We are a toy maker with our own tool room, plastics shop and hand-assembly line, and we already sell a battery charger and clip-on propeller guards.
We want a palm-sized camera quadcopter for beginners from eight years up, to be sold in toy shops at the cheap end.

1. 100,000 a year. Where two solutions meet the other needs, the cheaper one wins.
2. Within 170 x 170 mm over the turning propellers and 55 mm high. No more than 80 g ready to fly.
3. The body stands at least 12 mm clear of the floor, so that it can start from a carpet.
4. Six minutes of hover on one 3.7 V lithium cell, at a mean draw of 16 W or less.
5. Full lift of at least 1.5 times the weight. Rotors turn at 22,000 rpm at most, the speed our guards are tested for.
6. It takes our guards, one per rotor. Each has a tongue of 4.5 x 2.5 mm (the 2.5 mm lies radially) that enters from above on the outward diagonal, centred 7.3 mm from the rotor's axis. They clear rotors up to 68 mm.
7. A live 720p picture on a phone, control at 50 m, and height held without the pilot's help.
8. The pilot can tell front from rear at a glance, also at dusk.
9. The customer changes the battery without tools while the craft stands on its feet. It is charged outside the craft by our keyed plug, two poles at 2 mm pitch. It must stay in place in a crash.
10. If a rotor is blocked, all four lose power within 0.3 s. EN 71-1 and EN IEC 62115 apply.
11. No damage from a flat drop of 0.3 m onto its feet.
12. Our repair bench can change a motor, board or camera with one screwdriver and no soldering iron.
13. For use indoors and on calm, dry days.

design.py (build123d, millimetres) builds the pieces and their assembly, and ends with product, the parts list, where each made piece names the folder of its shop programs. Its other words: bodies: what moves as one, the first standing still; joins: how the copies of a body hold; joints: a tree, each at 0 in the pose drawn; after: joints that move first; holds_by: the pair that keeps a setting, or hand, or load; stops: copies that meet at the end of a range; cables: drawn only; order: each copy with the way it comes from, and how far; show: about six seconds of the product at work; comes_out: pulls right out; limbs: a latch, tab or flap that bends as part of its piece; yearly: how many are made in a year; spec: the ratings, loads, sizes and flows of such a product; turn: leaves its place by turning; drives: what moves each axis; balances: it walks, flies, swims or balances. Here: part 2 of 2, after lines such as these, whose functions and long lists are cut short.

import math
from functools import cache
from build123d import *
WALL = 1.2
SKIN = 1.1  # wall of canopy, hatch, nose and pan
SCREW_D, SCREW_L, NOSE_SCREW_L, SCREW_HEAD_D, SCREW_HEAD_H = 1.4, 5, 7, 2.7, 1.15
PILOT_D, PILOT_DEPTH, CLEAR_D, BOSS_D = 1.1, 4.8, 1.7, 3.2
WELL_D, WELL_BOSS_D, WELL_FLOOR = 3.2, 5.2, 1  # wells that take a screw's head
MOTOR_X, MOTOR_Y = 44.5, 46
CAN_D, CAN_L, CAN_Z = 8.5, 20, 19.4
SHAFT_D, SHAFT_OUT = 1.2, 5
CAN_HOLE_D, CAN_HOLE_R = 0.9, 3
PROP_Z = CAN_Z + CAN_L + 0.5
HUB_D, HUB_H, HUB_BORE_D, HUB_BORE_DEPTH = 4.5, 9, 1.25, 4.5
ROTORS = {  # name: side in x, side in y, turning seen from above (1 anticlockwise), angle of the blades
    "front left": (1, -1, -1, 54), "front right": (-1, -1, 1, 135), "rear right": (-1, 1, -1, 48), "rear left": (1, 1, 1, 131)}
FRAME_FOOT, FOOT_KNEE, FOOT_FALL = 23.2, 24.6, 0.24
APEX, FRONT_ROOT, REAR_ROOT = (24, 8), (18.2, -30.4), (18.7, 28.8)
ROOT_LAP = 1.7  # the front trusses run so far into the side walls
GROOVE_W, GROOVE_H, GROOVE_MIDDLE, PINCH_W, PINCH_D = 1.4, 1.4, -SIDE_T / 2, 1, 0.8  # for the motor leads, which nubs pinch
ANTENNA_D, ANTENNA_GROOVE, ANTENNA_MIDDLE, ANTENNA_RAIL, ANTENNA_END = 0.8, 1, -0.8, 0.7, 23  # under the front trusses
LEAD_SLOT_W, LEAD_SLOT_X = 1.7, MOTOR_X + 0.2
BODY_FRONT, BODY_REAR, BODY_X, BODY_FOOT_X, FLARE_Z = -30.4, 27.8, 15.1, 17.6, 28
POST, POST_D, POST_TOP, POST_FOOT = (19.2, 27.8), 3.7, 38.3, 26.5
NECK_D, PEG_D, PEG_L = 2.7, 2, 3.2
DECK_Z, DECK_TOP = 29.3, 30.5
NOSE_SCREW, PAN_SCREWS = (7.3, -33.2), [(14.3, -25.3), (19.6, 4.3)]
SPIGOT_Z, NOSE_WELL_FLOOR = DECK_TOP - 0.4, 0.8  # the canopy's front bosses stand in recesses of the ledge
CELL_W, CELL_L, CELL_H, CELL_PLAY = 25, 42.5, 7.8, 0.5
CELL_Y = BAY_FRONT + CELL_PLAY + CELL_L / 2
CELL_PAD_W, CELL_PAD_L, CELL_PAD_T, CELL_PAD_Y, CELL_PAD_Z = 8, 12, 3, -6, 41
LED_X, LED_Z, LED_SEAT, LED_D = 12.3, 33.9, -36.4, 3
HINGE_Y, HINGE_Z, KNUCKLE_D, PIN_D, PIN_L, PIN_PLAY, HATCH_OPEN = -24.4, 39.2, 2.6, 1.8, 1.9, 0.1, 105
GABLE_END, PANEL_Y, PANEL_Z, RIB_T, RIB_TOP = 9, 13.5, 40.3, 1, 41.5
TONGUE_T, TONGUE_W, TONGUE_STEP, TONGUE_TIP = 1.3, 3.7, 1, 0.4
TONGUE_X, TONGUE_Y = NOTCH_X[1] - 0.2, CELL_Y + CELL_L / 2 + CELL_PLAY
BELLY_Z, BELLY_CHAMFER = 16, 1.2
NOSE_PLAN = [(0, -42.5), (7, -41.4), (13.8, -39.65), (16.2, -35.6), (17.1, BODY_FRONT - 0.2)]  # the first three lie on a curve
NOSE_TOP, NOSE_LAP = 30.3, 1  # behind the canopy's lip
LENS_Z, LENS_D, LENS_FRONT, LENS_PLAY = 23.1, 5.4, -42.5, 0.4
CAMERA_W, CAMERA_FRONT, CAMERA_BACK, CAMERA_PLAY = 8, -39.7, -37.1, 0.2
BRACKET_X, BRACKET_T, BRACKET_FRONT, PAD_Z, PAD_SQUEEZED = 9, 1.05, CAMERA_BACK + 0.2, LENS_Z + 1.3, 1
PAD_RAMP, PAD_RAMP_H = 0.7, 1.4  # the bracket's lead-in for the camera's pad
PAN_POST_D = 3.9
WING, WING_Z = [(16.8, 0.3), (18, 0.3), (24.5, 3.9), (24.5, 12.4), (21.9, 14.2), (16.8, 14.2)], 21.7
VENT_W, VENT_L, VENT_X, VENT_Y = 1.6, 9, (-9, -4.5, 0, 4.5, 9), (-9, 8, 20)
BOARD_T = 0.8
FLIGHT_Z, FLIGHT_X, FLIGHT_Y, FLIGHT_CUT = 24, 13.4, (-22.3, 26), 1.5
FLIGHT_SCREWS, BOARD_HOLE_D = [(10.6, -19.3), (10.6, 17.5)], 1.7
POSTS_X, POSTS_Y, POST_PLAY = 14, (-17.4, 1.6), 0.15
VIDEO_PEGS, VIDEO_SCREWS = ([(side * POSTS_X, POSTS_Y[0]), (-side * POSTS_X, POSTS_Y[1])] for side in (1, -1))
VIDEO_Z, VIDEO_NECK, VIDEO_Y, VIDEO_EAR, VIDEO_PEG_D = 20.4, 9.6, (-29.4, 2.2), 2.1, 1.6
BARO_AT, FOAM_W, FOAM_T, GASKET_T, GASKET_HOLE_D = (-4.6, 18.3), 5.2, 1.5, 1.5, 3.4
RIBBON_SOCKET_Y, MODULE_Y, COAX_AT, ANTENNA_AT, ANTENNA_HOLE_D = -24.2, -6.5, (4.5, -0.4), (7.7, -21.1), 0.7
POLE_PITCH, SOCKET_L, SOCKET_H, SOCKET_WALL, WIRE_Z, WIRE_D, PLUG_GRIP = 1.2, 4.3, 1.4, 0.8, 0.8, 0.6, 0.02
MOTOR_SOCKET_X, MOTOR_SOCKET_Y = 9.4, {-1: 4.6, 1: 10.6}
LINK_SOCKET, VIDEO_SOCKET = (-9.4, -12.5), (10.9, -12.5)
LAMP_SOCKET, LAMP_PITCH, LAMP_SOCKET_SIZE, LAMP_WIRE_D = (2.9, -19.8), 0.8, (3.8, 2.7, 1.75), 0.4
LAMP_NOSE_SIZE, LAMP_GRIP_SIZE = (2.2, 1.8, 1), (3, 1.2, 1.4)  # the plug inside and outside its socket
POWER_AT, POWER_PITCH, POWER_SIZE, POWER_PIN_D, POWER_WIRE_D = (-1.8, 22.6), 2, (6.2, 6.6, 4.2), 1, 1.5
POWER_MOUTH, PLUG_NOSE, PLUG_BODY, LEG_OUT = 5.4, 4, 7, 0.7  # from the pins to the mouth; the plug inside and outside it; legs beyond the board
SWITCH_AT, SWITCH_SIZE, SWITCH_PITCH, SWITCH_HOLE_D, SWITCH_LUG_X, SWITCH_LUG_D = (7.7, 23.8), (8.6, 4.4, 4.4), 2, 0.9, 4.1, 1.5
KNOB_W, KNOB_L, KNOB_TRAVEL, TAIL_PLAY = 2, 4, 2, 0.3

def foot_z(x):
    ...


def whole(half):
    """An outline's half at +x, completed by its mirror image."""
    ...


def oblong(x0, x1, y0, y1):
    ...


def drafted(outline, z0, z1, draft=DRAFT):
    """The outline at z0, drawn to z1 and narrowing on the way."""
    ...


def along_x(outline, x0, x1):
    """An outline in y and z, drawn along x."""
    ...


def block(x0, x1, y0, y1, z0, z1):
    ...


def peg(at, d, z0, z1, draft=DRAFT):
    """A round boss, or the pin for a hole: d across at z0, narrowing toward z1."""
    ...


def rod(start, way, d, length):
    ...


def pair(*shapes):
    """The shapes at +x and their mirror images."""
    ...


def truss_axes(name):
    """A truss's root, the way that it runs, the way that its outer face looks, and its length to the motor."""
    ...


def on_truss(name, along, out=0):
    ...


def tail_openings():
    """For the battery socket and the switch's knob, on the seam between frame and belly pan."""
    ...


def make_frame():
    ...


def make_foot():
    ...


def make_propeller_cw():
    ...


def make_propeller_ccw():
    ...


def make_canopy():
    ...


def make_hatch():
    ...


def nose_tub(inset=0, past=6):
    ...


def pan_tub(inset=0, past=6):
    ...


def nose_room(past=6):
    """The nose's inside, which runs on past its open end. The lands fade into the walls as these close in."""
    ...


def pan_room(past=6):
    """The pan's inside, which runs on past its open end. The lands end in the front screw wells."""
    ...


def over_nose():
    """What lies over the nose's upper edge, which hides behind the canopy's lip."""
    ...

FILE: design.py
def screw_well(at, top, floor=WELL_FLOOR):
    return peg(at, WELL_D + 0.2, BELLY_Z, top - floor)


def peg_hole():
    """The hole for a peg of the frame, with its lead-in."""
    return peg(POST, PEG_D + 0.3, FRAME_FOOT, BELLY_Z + 2 * SKIN + 1) + peg(POST, PEG_D + 0.9, FRAME_FOOT, FRAME_FOOT - 0.35, 45)


def lens_hole(reach=2):
    return rod((0, LENS_FRONT + SKIN + 1, LENS_Z), (0, -1, 0), LENS_D + LENS_PLAY, SKIN + 1 + reach)


@cache
def make_nose():
    floor, pocket = BELLY_Z + SKIN, CAMERA_W / 2 + CAMERA_PLAY
    seat = (LENS_D + LENS_PLAY) / 2 + 0.2
    with BuildPart() as nose:
        add(nose_tub())
        add(nose_room(), mode=Mode.SUBTRACT)
        add(drafted(oblong(-MOTOR_X, MOTOR_X, -MOTOR_Y, NOSE_PLAN[-1][1]), NOSE_TOP, BELLY_Z - 1), mode=Mode.INTERSECT)
        add(over_nose(), mode=Mode.SUBTRACT)
        # the camera's seat and the screw wells
        add(pair(drafted([(seat, LENS_FRONT + 1.3), (pocket + 1.4, LENS_FRONT + 1.8), (pocket + 1.4, CAMERA_BACK - 0.1), (pocket, CAMERA_BACK - 0.1),
                          (pocket, CAMERA_FRONT), (seat, CAMERA_FRONT)], floor, LENS_Z + 2, 0.5),
                 block(1.2, 2.2, LENS_FRONT + 1.1, CAMERA_BACK - 0.1, floor, LENS_Z - CAMERA_W / 2)))
        add(pair(peg(NOSE_SCREW, WELL_BOSS_D + 0.1, floor, DECK_Z)))
        add([*pair(screw_well(NOSE_SCREW, DECK_Z, NOSE_WELL_FLOOR), peg(NOSE_SCREW, CLEAR_D, BELLY_Z, DECK_Z, 0)), lens_hole()], mode=Mode.SUBTRACT)
    return nose.part


def pad_channel():
    """The way of the camera's pad up the bracket, with a ramp at its mouth."""
    half, back, low = FOAM_W / 2 + 0.2, CAMERA_BACK + PAD_SQUEEZED, LENS_Z - 2.3
    return along_x([(CAMERA_BACK, low), (back + PAD_RAMP, low), (back, low + PAD_RAMP_H), (back, PAD_Z + half), (CAMERA_BACK, PAD_Z + half)], -half, half)


def make_camera_bracket():
    """Drops in behind the camera; it bears on the nose's wells, lies under the frame's collars, and squeezes the pad on the camera's back."""
    floor, back, rib = BELLY_Z + SKIN, BRACKET_FRONT + BRACKET_T, NOSE_SCREW[0] - WELL_BOSS_D / 2 - 0.25
    arch, roof = LENS_Z - 2.3, LENS_Z + CAMERA_W / 2 + CAMERA_PLAY
    with BuildPart() as bracket:
        with BuildSketch(Plane.XZ.offset(-back)):
            Polygon(*whole([(0, arch), (rib - WALL, arch), (rib - WALL, floor), (BRACKET_X - 0.5, floor), (BRACKET_X, floor + 0.5), (BRACKET_X, roof + BRACKET_T)]), align=None)
        extrude(amount=BRACKET_T)
        add(block(-CAMERA_W / 2, CAMERA_W / 2, CAMERA_FRONT + 0.3, BRACKET_FRONT, roof, roof + BRACKET_T))
        add([*pair(block(rib - WALL, rib, back, NOSE_SCREW[1], arch, roof + BRACKET_T)), block(-rib, rib, back, CAMERA_BACK + PAD_SQUEEZED + 1.4, arch, roof + BRACKET_T)])
        add(pad_channel(), mode=Mode.SUBTRACT)
    return bracket.part


@cache
def make_pan():
    floor = BELLY_Z + SKIN
    with BuildPart() as pan:
        add(pan_tub())
        add(pair(drafted(WING, WING_Z, FRAME_FOOT, 0)))
        add(pan_room(), mode=Mode.SUBTRACT)
        add(drafted(oblong(-MOTOR_X, MOTOR_X, BODY_FRONT, MOTOR_Y), FRAME_FOOT, BELLY_Z - 1), mode=Mode.INTERSECT)
        # posts that take the frame's pegs
        x, y = POST
        add(pair(peg(POST, PAN_POST_D, FRAME_FOOT, floor), drafted([(x - 3.4, y - 1.7), (x - 2.6, y - 2.7), (x + 0.3, y - 0.5), (x - 0.5, y + 0.5)], FRAME_FOOT, floor + 0.6)))
        add(pair(peg_hole()), mode=Mode.SUBTRACT)
        # screw wells, openings in the tail and vents
        add(pair(peg(PAN_SCREWS[0], WELL_BOSS_D + 0.1, floor, FRAME_FOOT)))
        add(pair(screw_well(PAN_SCREWS[0], FRAME_FOOT), *(peg(at, CLEAR_D, BELLY_Z, FRAME_FOOT, 0) for at in PAN_SCREWS)), mode=Mode.SUBTRACT)
        add(tail_openings(), mode=Mode.SUBTRACT)
        with BuildSketch(Plane.XY.offset(BELLY_Z)):
            with Locations(*[(x, y) for x in VENT_X for y in VENT_Y]):
                SlotOverall(VENT_L, VENT_W, rotation=90)
        extrude(amount=SKIN, mode=Mode.SUBTRACT)
    return pan.part


# ---- Boards and pads. Both boards hang parts down, so that their own x is the craft's -x.

def own(at):
    return -at[0], at[1]


def flight_outline():
    (front, rear), x, cut = FLIGHT_Y, FLIGHT_X, FLIGHT_CUT
    return whole([(x - cut, front), (x, front + cut), (x, rear - cut / 2), (x - cut / 2, rear)])


def flight_notches():
    """Centres and radius of the notches that the frame's posts stand in."""
    return [(side * POSTS_X, y) for y in POSTS_Y for side in (-1, 1)], BOSS_D / 2 + POST_PLAY


def video_outline():
    (front, rear), (y0, y1), x, ear = VIDEO_Y, POSTS_Y, POSTS_X, VIDEO_EAR
    return whole([(VIDEO_NECK, front), (VIDEO_NECK, y0 - ear - 1), (VIDEO_NECK + 1, y0 - ear), (x + ear, y0 - ear), (x + ear, y0 + ear), (x, y0 + ear + 0.8),
                  (x, y1 - ear - 0.8), (x + ear, y1 - ear), (x + ear, y1 + ear), (x - 1.5, y1 + ear), (x - 3, rear)])


def power_pins():
    return [(way * POWER_PITCH / 2, 0) for way in (-1, 1)]


def switch_pins():
    return [(k * SWITCH_PITCH, 0) for k in (-1, 0, 1)]


def switch_lugs():
    return [(way * SWITCH_LUG_X, 0) for way in (-1, 1)]


def make_flight_board():
    notches, notch_r = flight_notches()
    with BuildPart() as board:
        with BuildSketch():
            Polygon(*flight_outline(), align=None)
            with Locations(*notches):
                Circle(notch_r, mode=Mode.SUBTRACT)
            with Locations(*[(side * x, y) for x, y in FLIGHT_SCREWS for side in (-1, 1)]):
                Circle(BOARD_HOLE_D / 2, mode=Mode.SUBTRACT)
            with Locations(own(POWER_AT)), Locations(*power_pins()):
                Circle(POWER_PIN_D / 2 + 0.1, mode=Mode.SUBTRACT)
            with Locations(own(ANTENNA_AT)):
                Circle(ANTENNA_HOLE_D / 2, mode=Mode.SUBTRACT)
            with Locations(own(SWITCH_AT)):
                with Locations(*switch_pins()):
                    Circle(SWITCH_HOLE_D / 2, mode=Mode.SUBTRACT)
                with Locations(*switch_lugs()):
                    Circle(SWITCH_LUG_D / 2, mode=Mode.SUBTRACT)
        extrude(amount=BOARD_T)
    return board.part


def make_video_board():
    with BuildPart() as board:
        with BuildSketch():
            Polygon(*video_outline(), align=None)
            with Locations(*map(own, VIDEO_PEGS)):
                Circle(VIDEO_PEG_D / 2 + POST_PLAY, mode=Mode.SUBTRACT)
            with Locations(*map(own, VIDEO_SCREWS)):
                Circle(BOARD_HOLE_D / 2, mode=Mode.SUBTRACT)
        extrude(amount=BOARD_T)
    return board.part


def make_battery_pad():
    with BuildPart() as pad:
        with BuildSketch():
            Rectangle(CELL_PAD_W, CELL_PAD_L)
        extrude(amount=CELL_PAD_T)
    return pad.part


def make_barometer_gasket():
    with BuildPart() as gasket:
        with BuildSketch():
            Rectangle(FOAM_W, FOAM_W)
            Circle(GASKET_HOLE_D / 2, mode=Mode.SUBTRACT)
        extrude(amount=GASKET_T)
    return gasket.part


def make_barometer_foam():
    with BuildPart() as foam:
        with BuildSketch():
            Rectangle(FOAM_W, FOAM_W)
        extrude(amount=FOAM_T)
    return foam.part


# ---- Bought parts

def make_motor_case():
    """Can, bearing tube with two sintered sleeves, magnet, and the end plate with its brushes."""
    r, sleeve = CAN_D / 2, SHAFT_D / 2 + 0.02
    with BuildPart() as case:
        with BuildSketch(Plane.XZ):  # inside
            Polygon((0, 0), (r - 0.3, 0), (r, 0.3), (r, CAN_L - 0.3), (r - 0.3, CAN_L), (sleeve, CAN_L), (sleeve, CAN_L - 2.5), (0.9, CAN_L - 2.5), (0.9, 7.2),
                    (sleeve, 7.2), (sleeve, 5), (1.2, 5), (1.2, 5.4), (3.15, 5.4), (3.15, CAN_L - 2), (1.2, CAN_L - 2), (1.2, CAN_L - 0.6), (r - 0.45, CAN_L - 0.6),
                    (r - 0.45, 1.8), (sleeve, 1.8), (sleeve, 1), (0, 1), align=None)
        revolve(axis=Axis.Z)
        add(pair(block(1.02, 1.22, -2.5, 2.5, 1.8, 3.2)))
        with Locations((0, 0, CAN_L)), PolarLocations(CAN_HOLE_R, 3, start_angle=40):
            Hole(CAN_HOLE_D / 2, 0.7)
    return case.part


def make_motor_rotor():
    """Shaft, commutator and the cup-shaped winding."""
    r, top = SHAFT_D / 2, CAN_L + SHAFT_OUT
    with BuildPart() as rotor:
        with BuildSketch(Plane.XZ):
            Polygon((0, 1.05), (r, 1.05), (r, 2), (1, 2), (1, 3.7), (3.68, 3.7), (3.68, CAN_L - 1.8), (3.28, CAN_L - 1.8), (3.28, 4.7), (1, 4.7), (1, 4.95), (r, 4.95),
                    (r, top - 0.15), (r - 0.15, top), (0, top), align=None)
        revolve(axis=Axis.Z)
    return rotor.part


def make_battery():
    with BuildPart() as battery:
        with BuildSketch(Plane.XZ):
            with Locations((0, CELL_H / 2)):
                RectangleRounded(CELL_W, CELL_H, 1.2)
        extrude(amount=CELL_L / 2, both=True)
        chamfer(battery.faces().filter_by(Axis.Y).edges(), 0.5)
    return battery.part


def make_camera():
    """The lens looks along +z from the back of the sensor's holder."""
    holder, length = CAMERA_BACK - CAMERA_FRONT, CAMERA_BACK - LENS_FRONT
    with BuildPart() as camera:
        Box(CAMERA_W, CAMERA_W, holder, align=(Align.CENTER, Align.CENTER, Align.MIN))
        with BuildSketch(Plane.XZ):
            with BuildLine():
                Polyline((0, length - 0.25), (0, holder), (LENS_D / 2, holder), (LENS_D / 2, length - 0.2), (LENS_D / 2 - 0.2, length), (1.3, length), (0.9, length - 0.5))
                RadiusArc((0.9, length - 0.5), (0, length - 0.25), -1.8)
            make_face()
        revolve(axis=Axis.Z)
    return camera.part


def make_led():
    with BuildPart() as led:
        with BuildSketch(Plane.XZ):
            with BuildLine():
                Polyline((0, 5.16), (0, 0), (1.9, 0), (1.9, 1), (LED_D / 2, 1), (LED_D / 2, 3.66))
                RadiusArc((LED_D / 2, 3.66), (0, 5.16), -LED_D / 2)
            make_face()
        revolve(axis=Axis.Z)
        add(pair(block(1, 1.5, -0.25, 0.25, -4, 0)))
    return led.part


def make_screw(length=SCREW_L):
    r, head = SCREW_D / 2, SCREW_HEAD_D / 2
    with BuildPart() as screw:
        with BuildSketch(Plane.XZ):
            Polygon((0, -length), (0.15, -length), (r, 1.1 - length), (r, 0), (head, 0), (head, 0.67), (0.95, SCREW_HEAD_H), (0, SCREW_HEAD_H), align=None)
        revolve(axis=Axis.Z)
        with BuildSketch(Plane.XY.offset(SCREW_HEAD_H)):
            Rectangle(1.5, 0.35)
            Rectangle(0.35, 1.5)
        extrude(amount=-0.6, mode=Mode.SUBTRACT)
    return screw.part


def plug_body(poles, grip=0):
    """A plug with its polarising shoulders; its wires leave toward -y."""
    half = poles * POLE_PITCH / 2 + 0.1 + grip / 2
    return drafted(whole([(half - 0.25, -SOCKET_L / 2), (half - 0.25, 0.6 - SOCKET_L / 2), (half, 0.6 - SOCKET_L / 2), (half, SOCKET_L / 2 - 0.8)]), 0.2, SOCKET_H, 0)


def make_socket(poles):
    half = poles * POLE_PITCH / 2 + 0.1 + SOCKET_WALL
    with BuildPart() as socket:
        Box(2 * half, SOCKET_L, SOCKET_H, align=(Align.CENTER, Align.CENTER, Align.MIN))
        add(plug_body(poles), mode=Mode.SUBTRACT)
    return socket.part


def make_plug(poles):
    with BuildPart() as plug:
        add(plug_body(poles, PLUG_GRIP))
    return plug.part


def lamp_plug_nose(grip=0):
    """What goes into a lamp socket, with its key. The socket's mouth looks along -y."""
    (w, length, h), mouth, middle = LAMP_NOSE_SIZE, -LAMP_SOCKET_SIZE[1] / 2, LAMP_SOCKET_SIZE[2] / 2
    body = block(-(w + grip) / 2, (w + grip) / 2, mouth, mouth + length, middle - (h + grip) / 2, middle + (h + grip) / 2)
    return body + block(-0.3, 0.3, mouth, mouth + length, middle, middle + LAMP_GRIP_SIZE[2] / 2)


def make_lamp_socket():
    with BuildPart() as socket:
        Box(*LAMP_SOCKET_SIZE, align=(Align.CENTER, Align.CENTER, Align.MIN))
        add(lamp_plug_nose(), mode=Mode.SUBTRACT)
    return socket.part


def make_lamp_plug():
    with BuildPart() as plug:
        add(lamp_plug_nose(PLUG_GRIP))
        with Locations((0, -LAMP_SOCKET_SIZE[1] / 2, LAMP_SOCKET_SIZE[2] / 2)):
            Box(*LAMP_GRIP_SIZE, align=(Align.CENTER, Align.MAX, Align.CENTER))
    return plug.part


def power_plug_nose():
    """What goes into the socket, with its key. The socket's mouth looks along +y."""
    w, _, h = POWER_SIZE
    start = POWER_MOUTH - PLUG_NOSE
    return block(0.7 - w / 2, w / 2 - 0.7, start, POWER_MOUTH, 0.7, h - 0.9) + block(-0.6, 0.6, start, POWER_MOUTH, h - 1, h - 0.4)


def power_contacts():
    return [rod((x, 0, POWER_SIZE[2] / 2), (0, 1, 0), POWER_PIN_D, POWER_MOUTH - 0.5) for x, _ in power_pins()]


def make_battery_socket():
    w, length, h = POWER_SIZE
    with BuildPart() as socket:
        add(block(-w / 2, w / 2, POWER_MOUTH - length, POWER_MOUTH, 0, h))
        add(power_plug_nose(), mode=Mode.SUBTRACT)
        add([*power_contacts(), *(peg(at, POWER_PIN_D, -BOARD_T - LEG_OUT, 0, 0) for at in power_pins())])
    return socket.part


def make_battery_plug():
    """Its body stands outside the tail, with ribs for finger and thumb."""
    w, _, h = POWER_SIZE
    with BuildPart() as plug:
        add([power_plug_nose(), block(-w / 2, w / 2, POWER_MOUTH, POWER_MOUTH + PLUG_BODY, 0, h)])
        add([block(-w / 2 - 0.4, w / 2 + 0.4, y - 0.8, y, -0.4, h + 0.4) for y in (POWER_MOUTH + PLUG_BODY - 2 * k for k in range(3))])
        add(power_contacts(), mode=Mode.SUBTRACT)
    return plug.part


def make_switch():
    """Its knob looks along +y."""
    _, depth, h = SWITCH_SIZE
    with BuildPart() as switch:
        Box(*SWITCH_SIZE, align=(Align.CENTER, Align.CENTER, Align.MIN))
        add(block(0, KNOB_W, depth / 2, depth / 2 + KNOB_L, (h - KNOB_W) / 2, (h + KNOB_W) / 2))
        add([peg(at, SWITCH_HOLE_D - 0.3, -BOARD_T - LEG_OUT, 0, 0) for at in switch_pins()])
        add([block(x - 0.2, x + 0.2, -0.55, 0.55, -BOARD_T - LEG_OUT, 0) for x, _ in switch_lugs()])
    return switch.part


# ---- Places

def rotor_place(name, z, turned_by=None):
    x, y, _, angle = ROTORS[name]
    return Location((x * MOTOR_X, y * MOTOR_Y, z), (0, 0, angle if turned_by is None else turned_by))


def hanging(at, exit_angle, z=FLIGHT_Z):
    """A part under a board; its -y points along exit_angle."""
    return Location((*at, z), (0, 0, exit_angle + 90)) * Location((0, 0, 0), (0, 180, 0))


def motor_socket_place(name):
    x, y, _, _ = ROTORS[name]
    return hanging((x * MOTOR_SOCKET_X, MOTOR_SOCKET_Y[y]), 90 - 90 * x)


def upward_screws(at, z):
    return [Location((side * at[0], at[1], z), (180, 0, 0)) for side in (1, -1)]


LAMP_PLACES = [hanging((side * LAMP_SOCKET[0], LAMP_SOCKET[1]), -90) for side in (1, -1)]
LINK_PLACES = [hanging(LINK_SOCKET, 0), hanging(VIDEO_SOCKET, 0, VIDEO_Z)]
POWER_PLACE = hanging(POWER_AT, -90)


# ---- Cables

UP, DOWN, AFT, FORE = [0, 0, 1], [0, 0, -1], [0, 1, 0], [0, -1, 0]


def wire(d, colour, points, fixed, bodies=None):
    """A cable through points. fixed: its direction at some of them, by number; at the others it runs as its neighbours lead it."""
    points = [Vector(p) for p in points]
    ways = [points[1] - points[0], *((b - a).normalized() + (c - b).normalized() for a, b, c in zip(points, points[1:], points[2:])), points[-1] - points[-2]]
    for k, way in fixed.items():
        ways[k] = Vector(way)
    return {"d": d, "finish": f"{colour} plastic", "through": [
        [body, [round(v, 2) for v in p], [round(v, 3) for v in w.normalized()]] for body, p, w in zip(bodies or ["frame"] * len(points), points, ways)]}


def motor_lead(name, pole):
    """Down from the end plate, out through the leg's slot, up the rail's groove, through the buttress and into the plug."""
    side_x, side_y, spin, _ = ROTORS[name]
    truss, beside = "front side" if side_y < 0 else "rear side", pole * (WIRE_D / 2 + 0.02)
    length, socket_y = truss_axes(truss)[3], MOTOR_SOCKET_Y[side_y] - side_y * pole * POLE_PITCH / 2
    x = LEAD_SLOT_X + beside
    points = [(x, side_y * MOTOR_Y, CAN_Z), (x, side_y * (MOTOR_Y - 0.7), CAN_Z - 1.7), (x, side_y * (MOTOR_Y - 2.4), CAN_Z - 2.4), (x + 0.1 - side_y * 0.1, side_y * (MOTOR_Y - 4.8), CAN_Z - 2.2)]
    for along, lift in ((length - 7, -0.7), (length - 13, 0.7), (length / 2, 0.8), (6, 0.8), (2.9, 0.7)):
        at = on_truss(truss, along, GROOVE_MIDDLE + beside)
        points.append((*at, foot_z(at[0]) + lift))
    through = APEX[1] + side_y * (0.75 - beside)
    points += [(APEX[0] - 2.4, through + 0.15, FRAME_FOOT + 0.7), (PAN_SCREWS[1][0] - 1, through + 0.6, FRAME_FOOT + 0.5),
               (MOTOR_SOCKET_X + SOCKET_L / 2 + 1.2, socket_y, FLIGHT_Z - WIRE_Z), (MOTOR_SOCKET_X + SOCKET_L / 2, socket_y, FLIGHT_Z - WIRE_Z)]
    colour = {(-1, 1): "red", (-1, -1): "blue", (1, 1): "white", (1, -1): "black"}[spin, -side_x * side_y * pole]
    return wire(WIRE_D, colour, [(side_x * x, y, z) for x, y, z in points], {0: (0, 0, -1), -2: (-side_x, 0, 0), -1: (-side_x, 0, 0)})


def lamp_lead(side, pole):
    """Each lamp has its own plug, which drops through the opening beside the ledge; the bow under the ledge is slack."""
    x, way, z = LED_X + pole * 1.25, LAMP_SOCKET[0] + pole * LAMP_PITCH / 2, FLIGHT_Z - LAMP_SOCKET_SIZE[2] / 2
    tail, mouth = LED_SEAT + 5, LAMP_SOCKET[1] - LAMP_SOCKET_SIZE[1] / 2 - LAMP_GRIP_SIZE[1]
    points = [(x, tail, LED_Z), (x, tail + 1.6, LED_Z - 0.7), (x, tail + 2.2, LED_Z - 2.4), (x - 0.1, tail + 2.2, DECK_Z - 1 - pole * 0.4), (x - 3.2, tail + 2.2, z + 2.6 - pole * 0.4),
              (way + 2.4, tail + 2.4 + pole * 0.4, z + 1 - pole * 0.4), (way, mouth - 3.6, z), (way, mouth, z)]
    return wire(LAMP_WIRE_D, "red" if pole * side > 0 else "black", [(side * x, y, z) for x, y, z in points], {0: (0, 1, 0), 2: (0, 0, -1), -2: (0, 1, 0), -1: (0, 1, 0)})


def link_lead(pole, colour):
    """Across between the boards, and round the video board's edge into its socket."""
    high, low, y = FLIGHT_Z - WIRE_Z, VIDEO_Z - WIRE_Z, LINK_SOCKET[1] + pole * POLE_PITCH
    start, mouth, r = LINK_SOCKET[0] + SOCKET_L / 2, VIDEO_SOCKET[0] + SOCKET_L / 2, (high - low) / 2
    points = [(start, y, high), (start + 4, y, high - 1), (mouth - 4, y, high - 1), (mouth + 0.4, y, high), (mouth + 0.4 + r, y, low + r), (mouth + 0.4, y, low), (mouth, y, low)]
    return wire(WIRE_D, colour, points, {**dict.fromkeys(range(4), (1, 0, 0)), 5: (-1, 0, 0), 6: (-1, 0, 0)})


def battery_lead(pole, colour):
    """42 mm long: out between the hatch's tongues, and in a loop behind the tail to the plug. Pole 1, beside the switch, is plus (pin 1 of J1)."""
    x, high, low, end = POWER_AT[0] + pole * POWER_PITCH / 2, DECK_TOP + CELL_H / 2, FLIGHT_Z - POWER_SIZE[2] / 2, POWER_AT[1] + POWER_MOUTH + PLUG_BODY
    r, bow = 5, end + 6
    points = [(pole * 0.8, CELL_Y + CELL_L / 2, high), (pole * 0.8, BODY_REAR, high), (x / 2 + pole * 0.4, bow, low + 2 * r), (x, bow + r, low + r), (x, bow, low), (x, end, low)]
    return wire(POWER_WIRE_D, colour, points, dict(enumerate([AFT, AFT, AFT, DOWN, FORE, FORE])), ["battery"] * 3 + ["battery plug"] * 3)


def to_truss(side, end):
    """An antenna's way round the front boss of the belly pan's screws, out through the side wall and along the groove of a front truss."""
    boss, lift = Vector(PAN_SCREWS[0]), ANTENNA_D / 2 + 0.05
    plan = [tuple(boss + Vector(2.6, 0).rotate(Axis.Z, angle))[:2] for angle in (235, 280)] + [on_truss("front", along, ANTENNA_MIDDLE) for along in (-ROOT_LAP - 0.5, 2, 7.6, 11, end)]
    return [(side * x, y, foot_z(x) + lift + (0.3 if x < boss.X else 0)) for x, y in plan]


def control_antenna():
    """31 mm of wire. It leaves the flight board's front edge, ahead of the battery, and lies in the left front truss."""
    (x, y), z = ANTENNA_AT, FLIGHT_Z + BOARD_T
    return wire(ANTENNA_D, "black", [(x, y, z), (x + 1.2, y - 2.1, z + 2.4), (x + 3.4, y - 4.8, z + 0.9), *to_truss(1, 15)], {0: UP, 1: (0.5, -0.87, 0)})


def wifi_antenna():
    """Coaxial lead with an MHF3 plug on the Wi-Fi module. Its last 25 mm have no screen, and lie in the right front truss."""
    (x, y), z, lane, rear = COAX_AT, VIDEO_Z - 2, -VIDEO_NECK - 1.1, VIDEO_Y[1] + 1
    points = [(x, y + 1.2, z), (x - 2.6, rear, z), (lane + 2.6, rear, z), (lane, rear - 2.6, z), (lane, POSTS_Y[0] - 1.2, z), (lane, POSTS_Y[0] - 4.6, z + 2.6),
              (lane - 0.3, PAN_SCREWS[0][1], FRAME_FOOT + 0.5), *to_truss(-1, ANTENNA_END)]
    return wire(ANTENNA_D, "black", points, {0: AFT, 1: (-1, 0, 0), 2: (-1, 0, 0), 3: FORE, 4: FORE})


def ribbon():
    """From the camera through the bracket's arch to the socket under the video board; the bow lets it be pushed in."""
    z, y, end = VIDEO_Z - 0.8, NOSE_SCREW[1] + 1, RIBBON_SOCKET_Y - 4.4
    path = [((CAMERA_BACK, z), (1, 0)), ((y - 2, z), (1, 0)), ((y - 1, z + 1), (0, 1)), ((y, z + 3), (1, 0)), ((y + 1, z + 1), (0, -1)), ((y + 2, z), (1, 0)), ((end, z), (1, 0))]
    return wire(0.2, "amber", [(0, *at) for at, _ in path], {k: (0, *way) for k, (_, way) in enumerate(path)})


if __name__ == "__main__":
    case, rotor, foot, screw, led = make_motor_case(), make_motor_rotor(), make_foot(), make_screw(), make_led()
    motor_socket, motor_plug, link_socket, link_plug = make_socket(2), make_plug(2), make_socket(3), make_plug(3)
    lamp_socket, lamp_plug, nose_screw = make_lamp_socket(), make_lamp_plug(), make_screw(NOSE_SCREW_L)
    assembly = Compound(children=[
        Location() * make_frame(),  # Frame-1
        Location() * make_canopy(),  # Canopy-1
        Location() * make_hatch(),  # Battery hatch-1
        Location() * make_nose(),  # Nose-1
        Location() * make_camera_bracket(),  # Camera bracket-1
        Location() * make_pan(),  # Belly pan-1
        *[rotor_place(name, 0, 0) * foot for name in ROTORS],  # Foot
        *[rotor_place(name, CAN_Z, 0) * case for name in ROTORS],  # Motor case
        *[rotor_place(name, CAN_Z) * rotor for name in ROTORS],  # Motor rotor
        rotor_place("front left", PROP_Z) * make_propeller_cw(),  # Red propeller CW-1
        rotor_place("front right", PROP_Z) * make_propeller_ccw(),  # Red propeller CCW-1
        rotor_place("rear right", PROP_Z) * make_propeller_cw(),  # Black propeller CW-1
        rotor_place("rear left", PROP_Z) * make_propeller_ccw(),  # Black propeller CCW-1
        Location((0, 0, FLIGHT_Z + BOARD_T), (0, 180, 0)) * make_flight_board(),  # Flight board-1
        hanging(BARO_AT, 0) * make_barometer_gasket(),  # Barometer gasket-1
        hanging(BARO_AT, 0, FLIGHT_Z - GASKET_T) * make_barometer_foam(),  # Barometer foam-1
        *[motor_socket_place(name) * motor_socket for name in ROTORS],  # Motor socket
        *[motor_socket_place(name) * motor_plug for name in ROTORS],  # Motor plug
        *[place * lamp_socket for place in LAMP_PLACES],  # Lamp socket
        *[place * lamp_plug for place in LAMP_PLACES],  # Lamp plug
        *[place * link_socket for place in LINK_PLACES],  # Link socket
        *[place * link_plug for place in LINK_PLACES],  # Link plug
        POWER_PLACE * make_battery_socket(),  # Battery socket-1
        POWER_PLACE * make_battery_plug(),  # Battery plug-1
        hanging(SWITCH_AT, -90) * make_switch(),  # Power switch-1
        Location((0, CELL_Y, DECK_TOP)) * make_battery(),  # Battery-1
        Location((0, CELL_PAD_Y, CELL_PAD_Z - CELL_PAD_T)) * make_battery_pad(),  # Battery pad-1
        Location((0, 0, VIDEO_Z + BOARD_T), (0, 180, 0)) * make_video_board(),  # Video board-1
        Location((0, CAMERA_BACK, LENS_Z), (90, 0, 0)) * make_camera(),  # Camera-1
        Location((0, CAMERA_BACK + FOAM_T, PAD_Z), (90, 0, 0)) * make_barometer_foam(),  # Camera pad-1
        *[Location((side * LED_X, LED_SEAT + 1, LED_Z), (90, 0, 0)) * led for side in (1, -1)],  # LED
        *[place * screw for at in FLIGHT_SCREWS for place in upward_screws(at, FLIGHT_Z)],  # Board screw
        *[Location((*at, VIDEO_Z), (180, 0, 0)) * screw for at in VIDEO_SCREWS],  # Board screw
        *[Location((side * POST[0], POST[1], POST_TOP + WELL_FLOOR)) * screw for side in (1, -1)],  # Canopy screw
        *[place * nose_screw for place in upward_screws(NOSE_SCREW, DECK_Z - NOSE_WELL_FLOOR)],  # Nose screw
        *[place * screw for at, z in zip(PAN_SCREWS, (FRAME_FOOT - WELL_FLOOR, WING_Z)) for place in upward_screws(at, z)],  # Pan screw
    ])


def copies(piece, count):
    return [f"{piece}-{k + 1}" for k in range(count)]


def made(folder, material, finish):
    return {"folder": folder, "material": material, "finish": finish}


def connector(name, grams):
    return {"bought": name, "material": "PA6", "finish": "white plastic", "grams": grams}


def spin(turns):
    return {name: 360 * turns * hand for name, (_, _, hand, _) in ROTORS.items()}


PROPELLERS = ["Red propeller CW-1", "Red propeller CCW-1", "Black propeller CW-1", "Black propeller CCW-1"]
MOTOR = "brushed coreless DC motor 8520, 8.5 x 20 mm, 3.7 V 2.5 A, 12,000 rpm/V, 1.2 mm shaft"
SCREW = {"bought": f"TAPPING {SCREW_D}x{SCREW_L}"}
CATCHES, CATCH_BEND, HATCH_RAISED, PLUG_PULL = {"left catch": 1, "right catch": -1}, 5.5, 45, 13
TOP_RPM = 22000

product = {
    "name": "Mini camera quadcopter, toy drone",
    "yearly": 100000,
    "balances": True,
    "pieces": {
        "Frame": made("frame", "PA6", "black plastic"),
        "Canopy": made("canopy", "ABS", "#dc1c2c plastic"),
        "Battery hatch": made("battery_hatch", "ABS", "black plastic"),
        "Nose": made("nose", "ABS", "black plastic"),
        "Camera bracket": made("camera_bracket", "ABS", "black plastic"),
        "Belly pan": made("belly_pan", "ABS", "#dc1c2c plastic"),
        "Foot": made("foot", "TPE", "black rubber"),
        "Red propeller CW": made("propeller_cw", "PP", "#ff5058 plastic"),
        "Red propeller CCW": made("propeller_ccw", "PP", "#ff5058 plastic"),
        "Black propeller CW": made("propeller_cw", "PP", "#343438 plastic"),
        "Black propeller CCW": made("propeller_ccw", "PP", "#343438 plastic"),
        "Flight board": made("flight_board", "FR4", "green plastic"),  # the green of both boards is solder mask
        "Video board": made("video_board", "FR4", "green plastic"),
        "Barometer gasket": made("barometer_gasket", "foam", "black rubber"),
        "Camera pad": made("barometer_foam", "foam", "black rubber"),
        "Barometer foam": made("barometer_foam", "foam", "black rubber"),
        "Battery pad": made("battery_pad", "foam", "black rubber"),
        "Motor case": {"bought": MOTOR, "material": "steel", "finish": "chrome", "grams": 4.2},  # nickel-plated; two motors are built for each direction
        "Motor rotor": {"bought": MOTOR, "material": "steel", "finish": "copper", "grams": 0.8},
        "Battery": {"bought": "LiPo battery 752540, 3.7 V 0.6 Ah 25C, with protection board and 42 mm lead, 42.5 x 25 x 7.8 overall", "finish": "#2a2a2e plastic", "grams": 16},
        "Camera": {"bought": "camera module OV2640, 2 megapixels, 720p, with lens and 24-way ribbon 24 mm long overall", "finish": "black plastic", "grams": 0.6},
        "LED": {"bought": "LED 3", "finish": "clear"},
        "Motor socket": connector("socket JST ACH, 2 poles, 2.5 A", 0.04),
        "Motor plug": connector("plug JST ACH, 2 poles, 2.5 A", 0.03),
        "Link socket": connector("socket JST ACH, 3 poles, 2 A", 0.05),
        "Link plug": connector("plug JST ACH, 3 poles, 2 A", 0.04),
        "Lamp socket": connector("socket JST SUR, side entry, 2 poles at 0.8 mm, 0.5 A", 0.03),
        "Lamp plug": connector("plug JST SUR, 2 poles at 0.8 mm, 0.5 A", 0.01),
        "Battery socket": connector("keyed battery socket, angled, 2 poles at 2 mm, 9 A steady, 15 A peak", 0.25),
        "Battery plug": connector("keyed battery plug, 2 poles at 2 mm, 9 A steady, 15 A peak", 0.4),
        "Power switch": {"bought": "slide switch OS102011MA1QN1, angled, 12 V 0.1 A", "finish": "steel", "grams": 0.5},
        "Board screw": SCREW, "Canopy screw": SCREW, "Pan screw": SCREW, "Nose screw": {"bought": f"TAPPING {SCREW_D}x{NOSE_SCREW_L}"},
    },

    "bodies": {
        "frame": ["Frame-1"],
        **{f"{name} rotor": [rotor, propeller] for name, rotor, propeller in zip(ROTORS, copies("Motor rotor", 4), PROPELLERS)},
        "hatch": ["Battery hatch-1", "Battery pad-1"],
        "battery": ["Battery-1"],
        "battery plug": ["Battery plug-1"],
    },
    "joins": [
        # cans and shafts sit in crush ribs, the feet hold by their barbs
        *[[copy, "Frame-1", "press"] for copy in copies("Motor case", 4) + copies("Foot", 4)],
        *[[propeller, rotor, "press"] for propeller, rotor in zip(PROPELLERS, copies("Motor rotor", 4))],
        *[[copy, "Flight board-1", "solder"] for copy in [*copies("Motor socket", 4), *copies("Lamp socket", 2), "Link socket-1", "Battery socket-1", "Power switch-1"]],
        ["Link socket-2", "Video board-1", "solder"],
        # the plugs are held by their contacts' springs and pull out for repairs
        *[[plug, plug.replace("plug", "socket"), "press"] for plug in [*copies("Motor plug", 4), *copies("Link plug", 2), *copies("Lamp plug", 2)]],
        *[[copy, "Canopy-1", "glue"] for copy in copies("LED", 2)],
        # the foam pieces are self-adhesive
        ["Barometer gasket-1", "Flight board-1", "glue"], ["Barometer foam-1", "Barometer gasket-1", "glue"],
        ["Camera pad-1", "Camera-1", "glue"], ["Battery pad-1", "Battery hatch-1", "glue"],
    ],
    "joints": [
        *[{"name": name, "type": "hinge", "on": "frame", "moves": f"{name} rotor", "at": [x * MOTOR_X, y * MOTOR_Y, PROP_Z], "axis": UP} for name, (x, y, _, _) in ROTORS.items()],
        {"name": "hatch", "type": "hinge", "on": "frame", "moves": "hatch", "at": [0, HINGE_Y, HINGE_Z], "axis": [1, 0, 0], "range": [0, HATCH_OPEN],
         "after": dict.fromkeys(CATCHES, CATCH_BEND), "holds_by": ["Battery hatch-1", "Frame-1"]},
        # The plug is held by its contacts, and leaves with the battery on its lead
        {"name": "battery plug", "type": "slide", "on": "frame", "moves": "battery plug", "at": [*POWER_AT, FLIGHT_Z - POWER_SIZE[2] / 2], "axis": AFT, "range": [0, PLUG_PULL],
         "comes_out": True},
        {"name": "battery", "type": "slide", "on": "frame", "moves": "battery", "at": [0, CELL_Y, DECK_TOP], "axis": AFT, "range": [0, BODY_REAR - CELL_Y + CELL_L / 2],
         "comes_out": True, "after": {"hatch": HATCH_RAISED, "battery plug": PLUG_PULL}},
    ],
    "stops": [{"joint": "hatch", "at": HATCH_OPEN, "between": ["Battery hatch-1", "Frame-1"]}],
    "limbs": [{"name": name, "of": "Battery hatch-1", "at": [side * (TONGUE_X - TONGUE_T / 2), TONGUE_Y, PANEL_Z - SKIN], "axis": [0, side, 0], "range": [0, CATCH_BEND],
               "box": [[side * TONGUE_X - 1.8, TONGUE_Y - 0.5, DECK_Z - 4], [side * TONGUE_X + 1.8, TONGUE_Y + TONGUE_W + 0.5, PANEL_Z - SKIN - 0.1]]} for name, side in CATCHES.items()],
    "drives": [{"joint": name, "by": [case, rotor], "rated": 0.0012, "peak": 0.0019, "speed": TOP_RPM * 6}
               for name, case, rotor in zip(ROTORS, copies("Motor case", 4), copies("Motor rotor", 4))],
    # Rails. VBAT: 3 to 4.2 V, 6 A in a hover and 10.6 A at full throttle, from the battery by its protection board, its lead and J1.
    #   VSW: the same behind Q5, which the power switch turns on, 0.5 A.
    #   +2V8: U5 on the flight board, from VSW, 50 mA, for controller, gyroscope, barometer, radio and current amplifier.
    #   On the video board, from VSW by the link: +3V3 at 350 mA from a buck-boost converter for the Wi-Fi module, +2V8 and +1V2 for the camera.
    # Motors: 2.5 A each at full throttle, from VBAT, switched to ground by Q1 to Q4; two leads each to J2 to J5, where their colours are printed.
    #   A blocked motor would draw 4.9 A. U6 turns the drop on each motor's shunt (R22 to R25) into 0.5 V an ampere. The controller reads it in every
    #   pulse, cuts the duty back to a mean of 2.5 A, and stops all four when one stays blocked for 0.2 s. They have no brakes and no encoders.
    # Lamps: 10 mA each from VBAT, switched by Q6; two AWG 32 leads each to J6 and J8. Link: VSW, ground and the phone's commands, at J7. Camera: its ribbon.
    # Gyroscope and barometer sit on the flight board's I2C bus. The stop command comes from the transmitter, which is a product of its own.
    "cables": [  # the ribbon is flat, 6 mm wide
        *[motor_lead(name, pole) for name in ROTORS for pole in (1, -1)],
        *[lamp_lead(side, pole) for side in (1, -1) for pole in (1, -1)],
        link_lead(1, "red"), link_lead(0, "black"), link_lead(-1, "yellow"),
        battery_lead(1, "red"), battery_lead(-1, "black"), ribbon(), control_antenna(), wifi_antenna(),
    ],
    "order": [
        {"put": ["Frame-1"]},
        # Each motor's plug goes down its cup and out by the leg's slot, and the leads are drawn after it as the can is pressed in.
        *[{"put": [case, rotor], "from": UP, "travel": 20} for case, rotor in zip(copies("Motor case", 4), copies("Motor rotor", 4))],
        {"put": copies("Foot", 4), "from": DOWN, "travel": 8},
        {"group": "flight board", "steps": [
            {"put": ["Flight board-1"]},
            {"put": [*copies("Motor socket", 4), *copies("Lamp socket", 2), "Link socket-1", "Battery socket-1", "Power switch-1", "Barometer gasket-1"], "from": DOWN, "travel": 8},
            {"put": ["Barometer foam-1"], "from": DOWN, "travel": 5}]},
        {"put": ["@flight board"], "from": DOWN, "travel": 20},  # its antenna is pressed into the left groove
        {"put": copies("Board screw", 4), "from": DOWN, "travel": 12},
        {"put": copies("Motor plug", 4), "from": DOWN, "travel": 5},  # once the leads are pressed into the side rails
        {"put": ["Battery-1"], "from": AFT, "travel": 60},  # it stays unplugged until the last step
        {"group": "hatch", "steps": [{"put": ["Battery hatch-1"]}, {"put": ["Battery pad-1"], "from": DOWN, "travel": 8}]},
        {"put": ["@hatch"], "turn": {"at": [0, HINGE_Y, HINGE_Z], "axis": [1, 0, 0], "angle": HATCH_RAISED}, "from": UP, "travel": 15},
        {"group": "canopy", "steps": [{"put": ["Canopy-1"]}, {"put": copies("LED", 2), "path": [[0, 4.5, 0], [0, 0, -15]]}]},
        {"put": ["@canopy"], "from": UP, "travel": 25},
        {"put": copies("Canopy screw", 2), "from": UP, "travel": 10},
        {"put": copies("Lamp plug", 2), "from": FORE, "travel": 4},
        {"put": ["Link plug-1"], "from": DOWN, "travel": 5},
        {"group": "camera", "steps": [{"put": ["Camera-1"]}, {"put": ["Camera pad-1"], "from": AFT, "travel": 6}]},
        {"group": "nose", "steps": [
            {"put": ["Nose-1"]}, {"put": ["@camera"], "from": AFT, "travel": 15}, {"put": ["Camera bracket-1"], "from": UP, "travel": 15}]},
        {"put": ["@nose"], "from": DOWN, "travel": 18},
        {"put": copies("Nose screw", 2), "from": DOWN, "travel": 22},
        {"group": "video board", "steps": [{"put": ["Video board-1"]}, {"put": ["Link socket-2"], "from": DOWN, "travel": 5}]},
        {"put": ["@video board"], "from": DOWN, "travel": 15},
        {"put": copies("Board screw", 6)[4:], "from": DOWN, "travel": 12},
        # With the craft on its back and the belly open: link, ribbon and its latch, and the Wi-Fi antenna into the right groove. No lead goes to the pan.
        {"put": ["Link plug-2"], "from": DOWN, "travel": 5},
        {"put": ["Belly pan-1"], "from": DOWN, "travel": 15},
        {"put": copies("Pan screw", 4), "from": DOWN, "travel": 15},
        {"put": PROPELLERS, "from": UP, "travel": 10},
        {"put": ["Battery plug-1"], "from": AFT, "travel": PLUG_PULL},
    ],
    "show": [
        {"light": True, "seconds": 0.5},
        {"move": spin(2), "seconds": 1.2},
        {"move": spin(10), "seconds": 2.3, "steady": True},
        {"move": dict.fromkeys(CATCHES, CATCH_BEND), "seconds": 0.2},
        {"move": {"hatch": HATCH_OPEN}, "seconds": 0.9},
        {"move": {"hatch": 0}, "seconds": 0.9},
        {"move": dict.fromkeys(CATCHES, 0), "seconds": 0.2},
    ],
    "spec": {"grams": 70, "volts": 3.7, "watts": 16, "run_hours": 0.1, "rpm": TOP_RPM, "use": "toy", "size": [None, None, PROP_Z + HUB_H]},
}
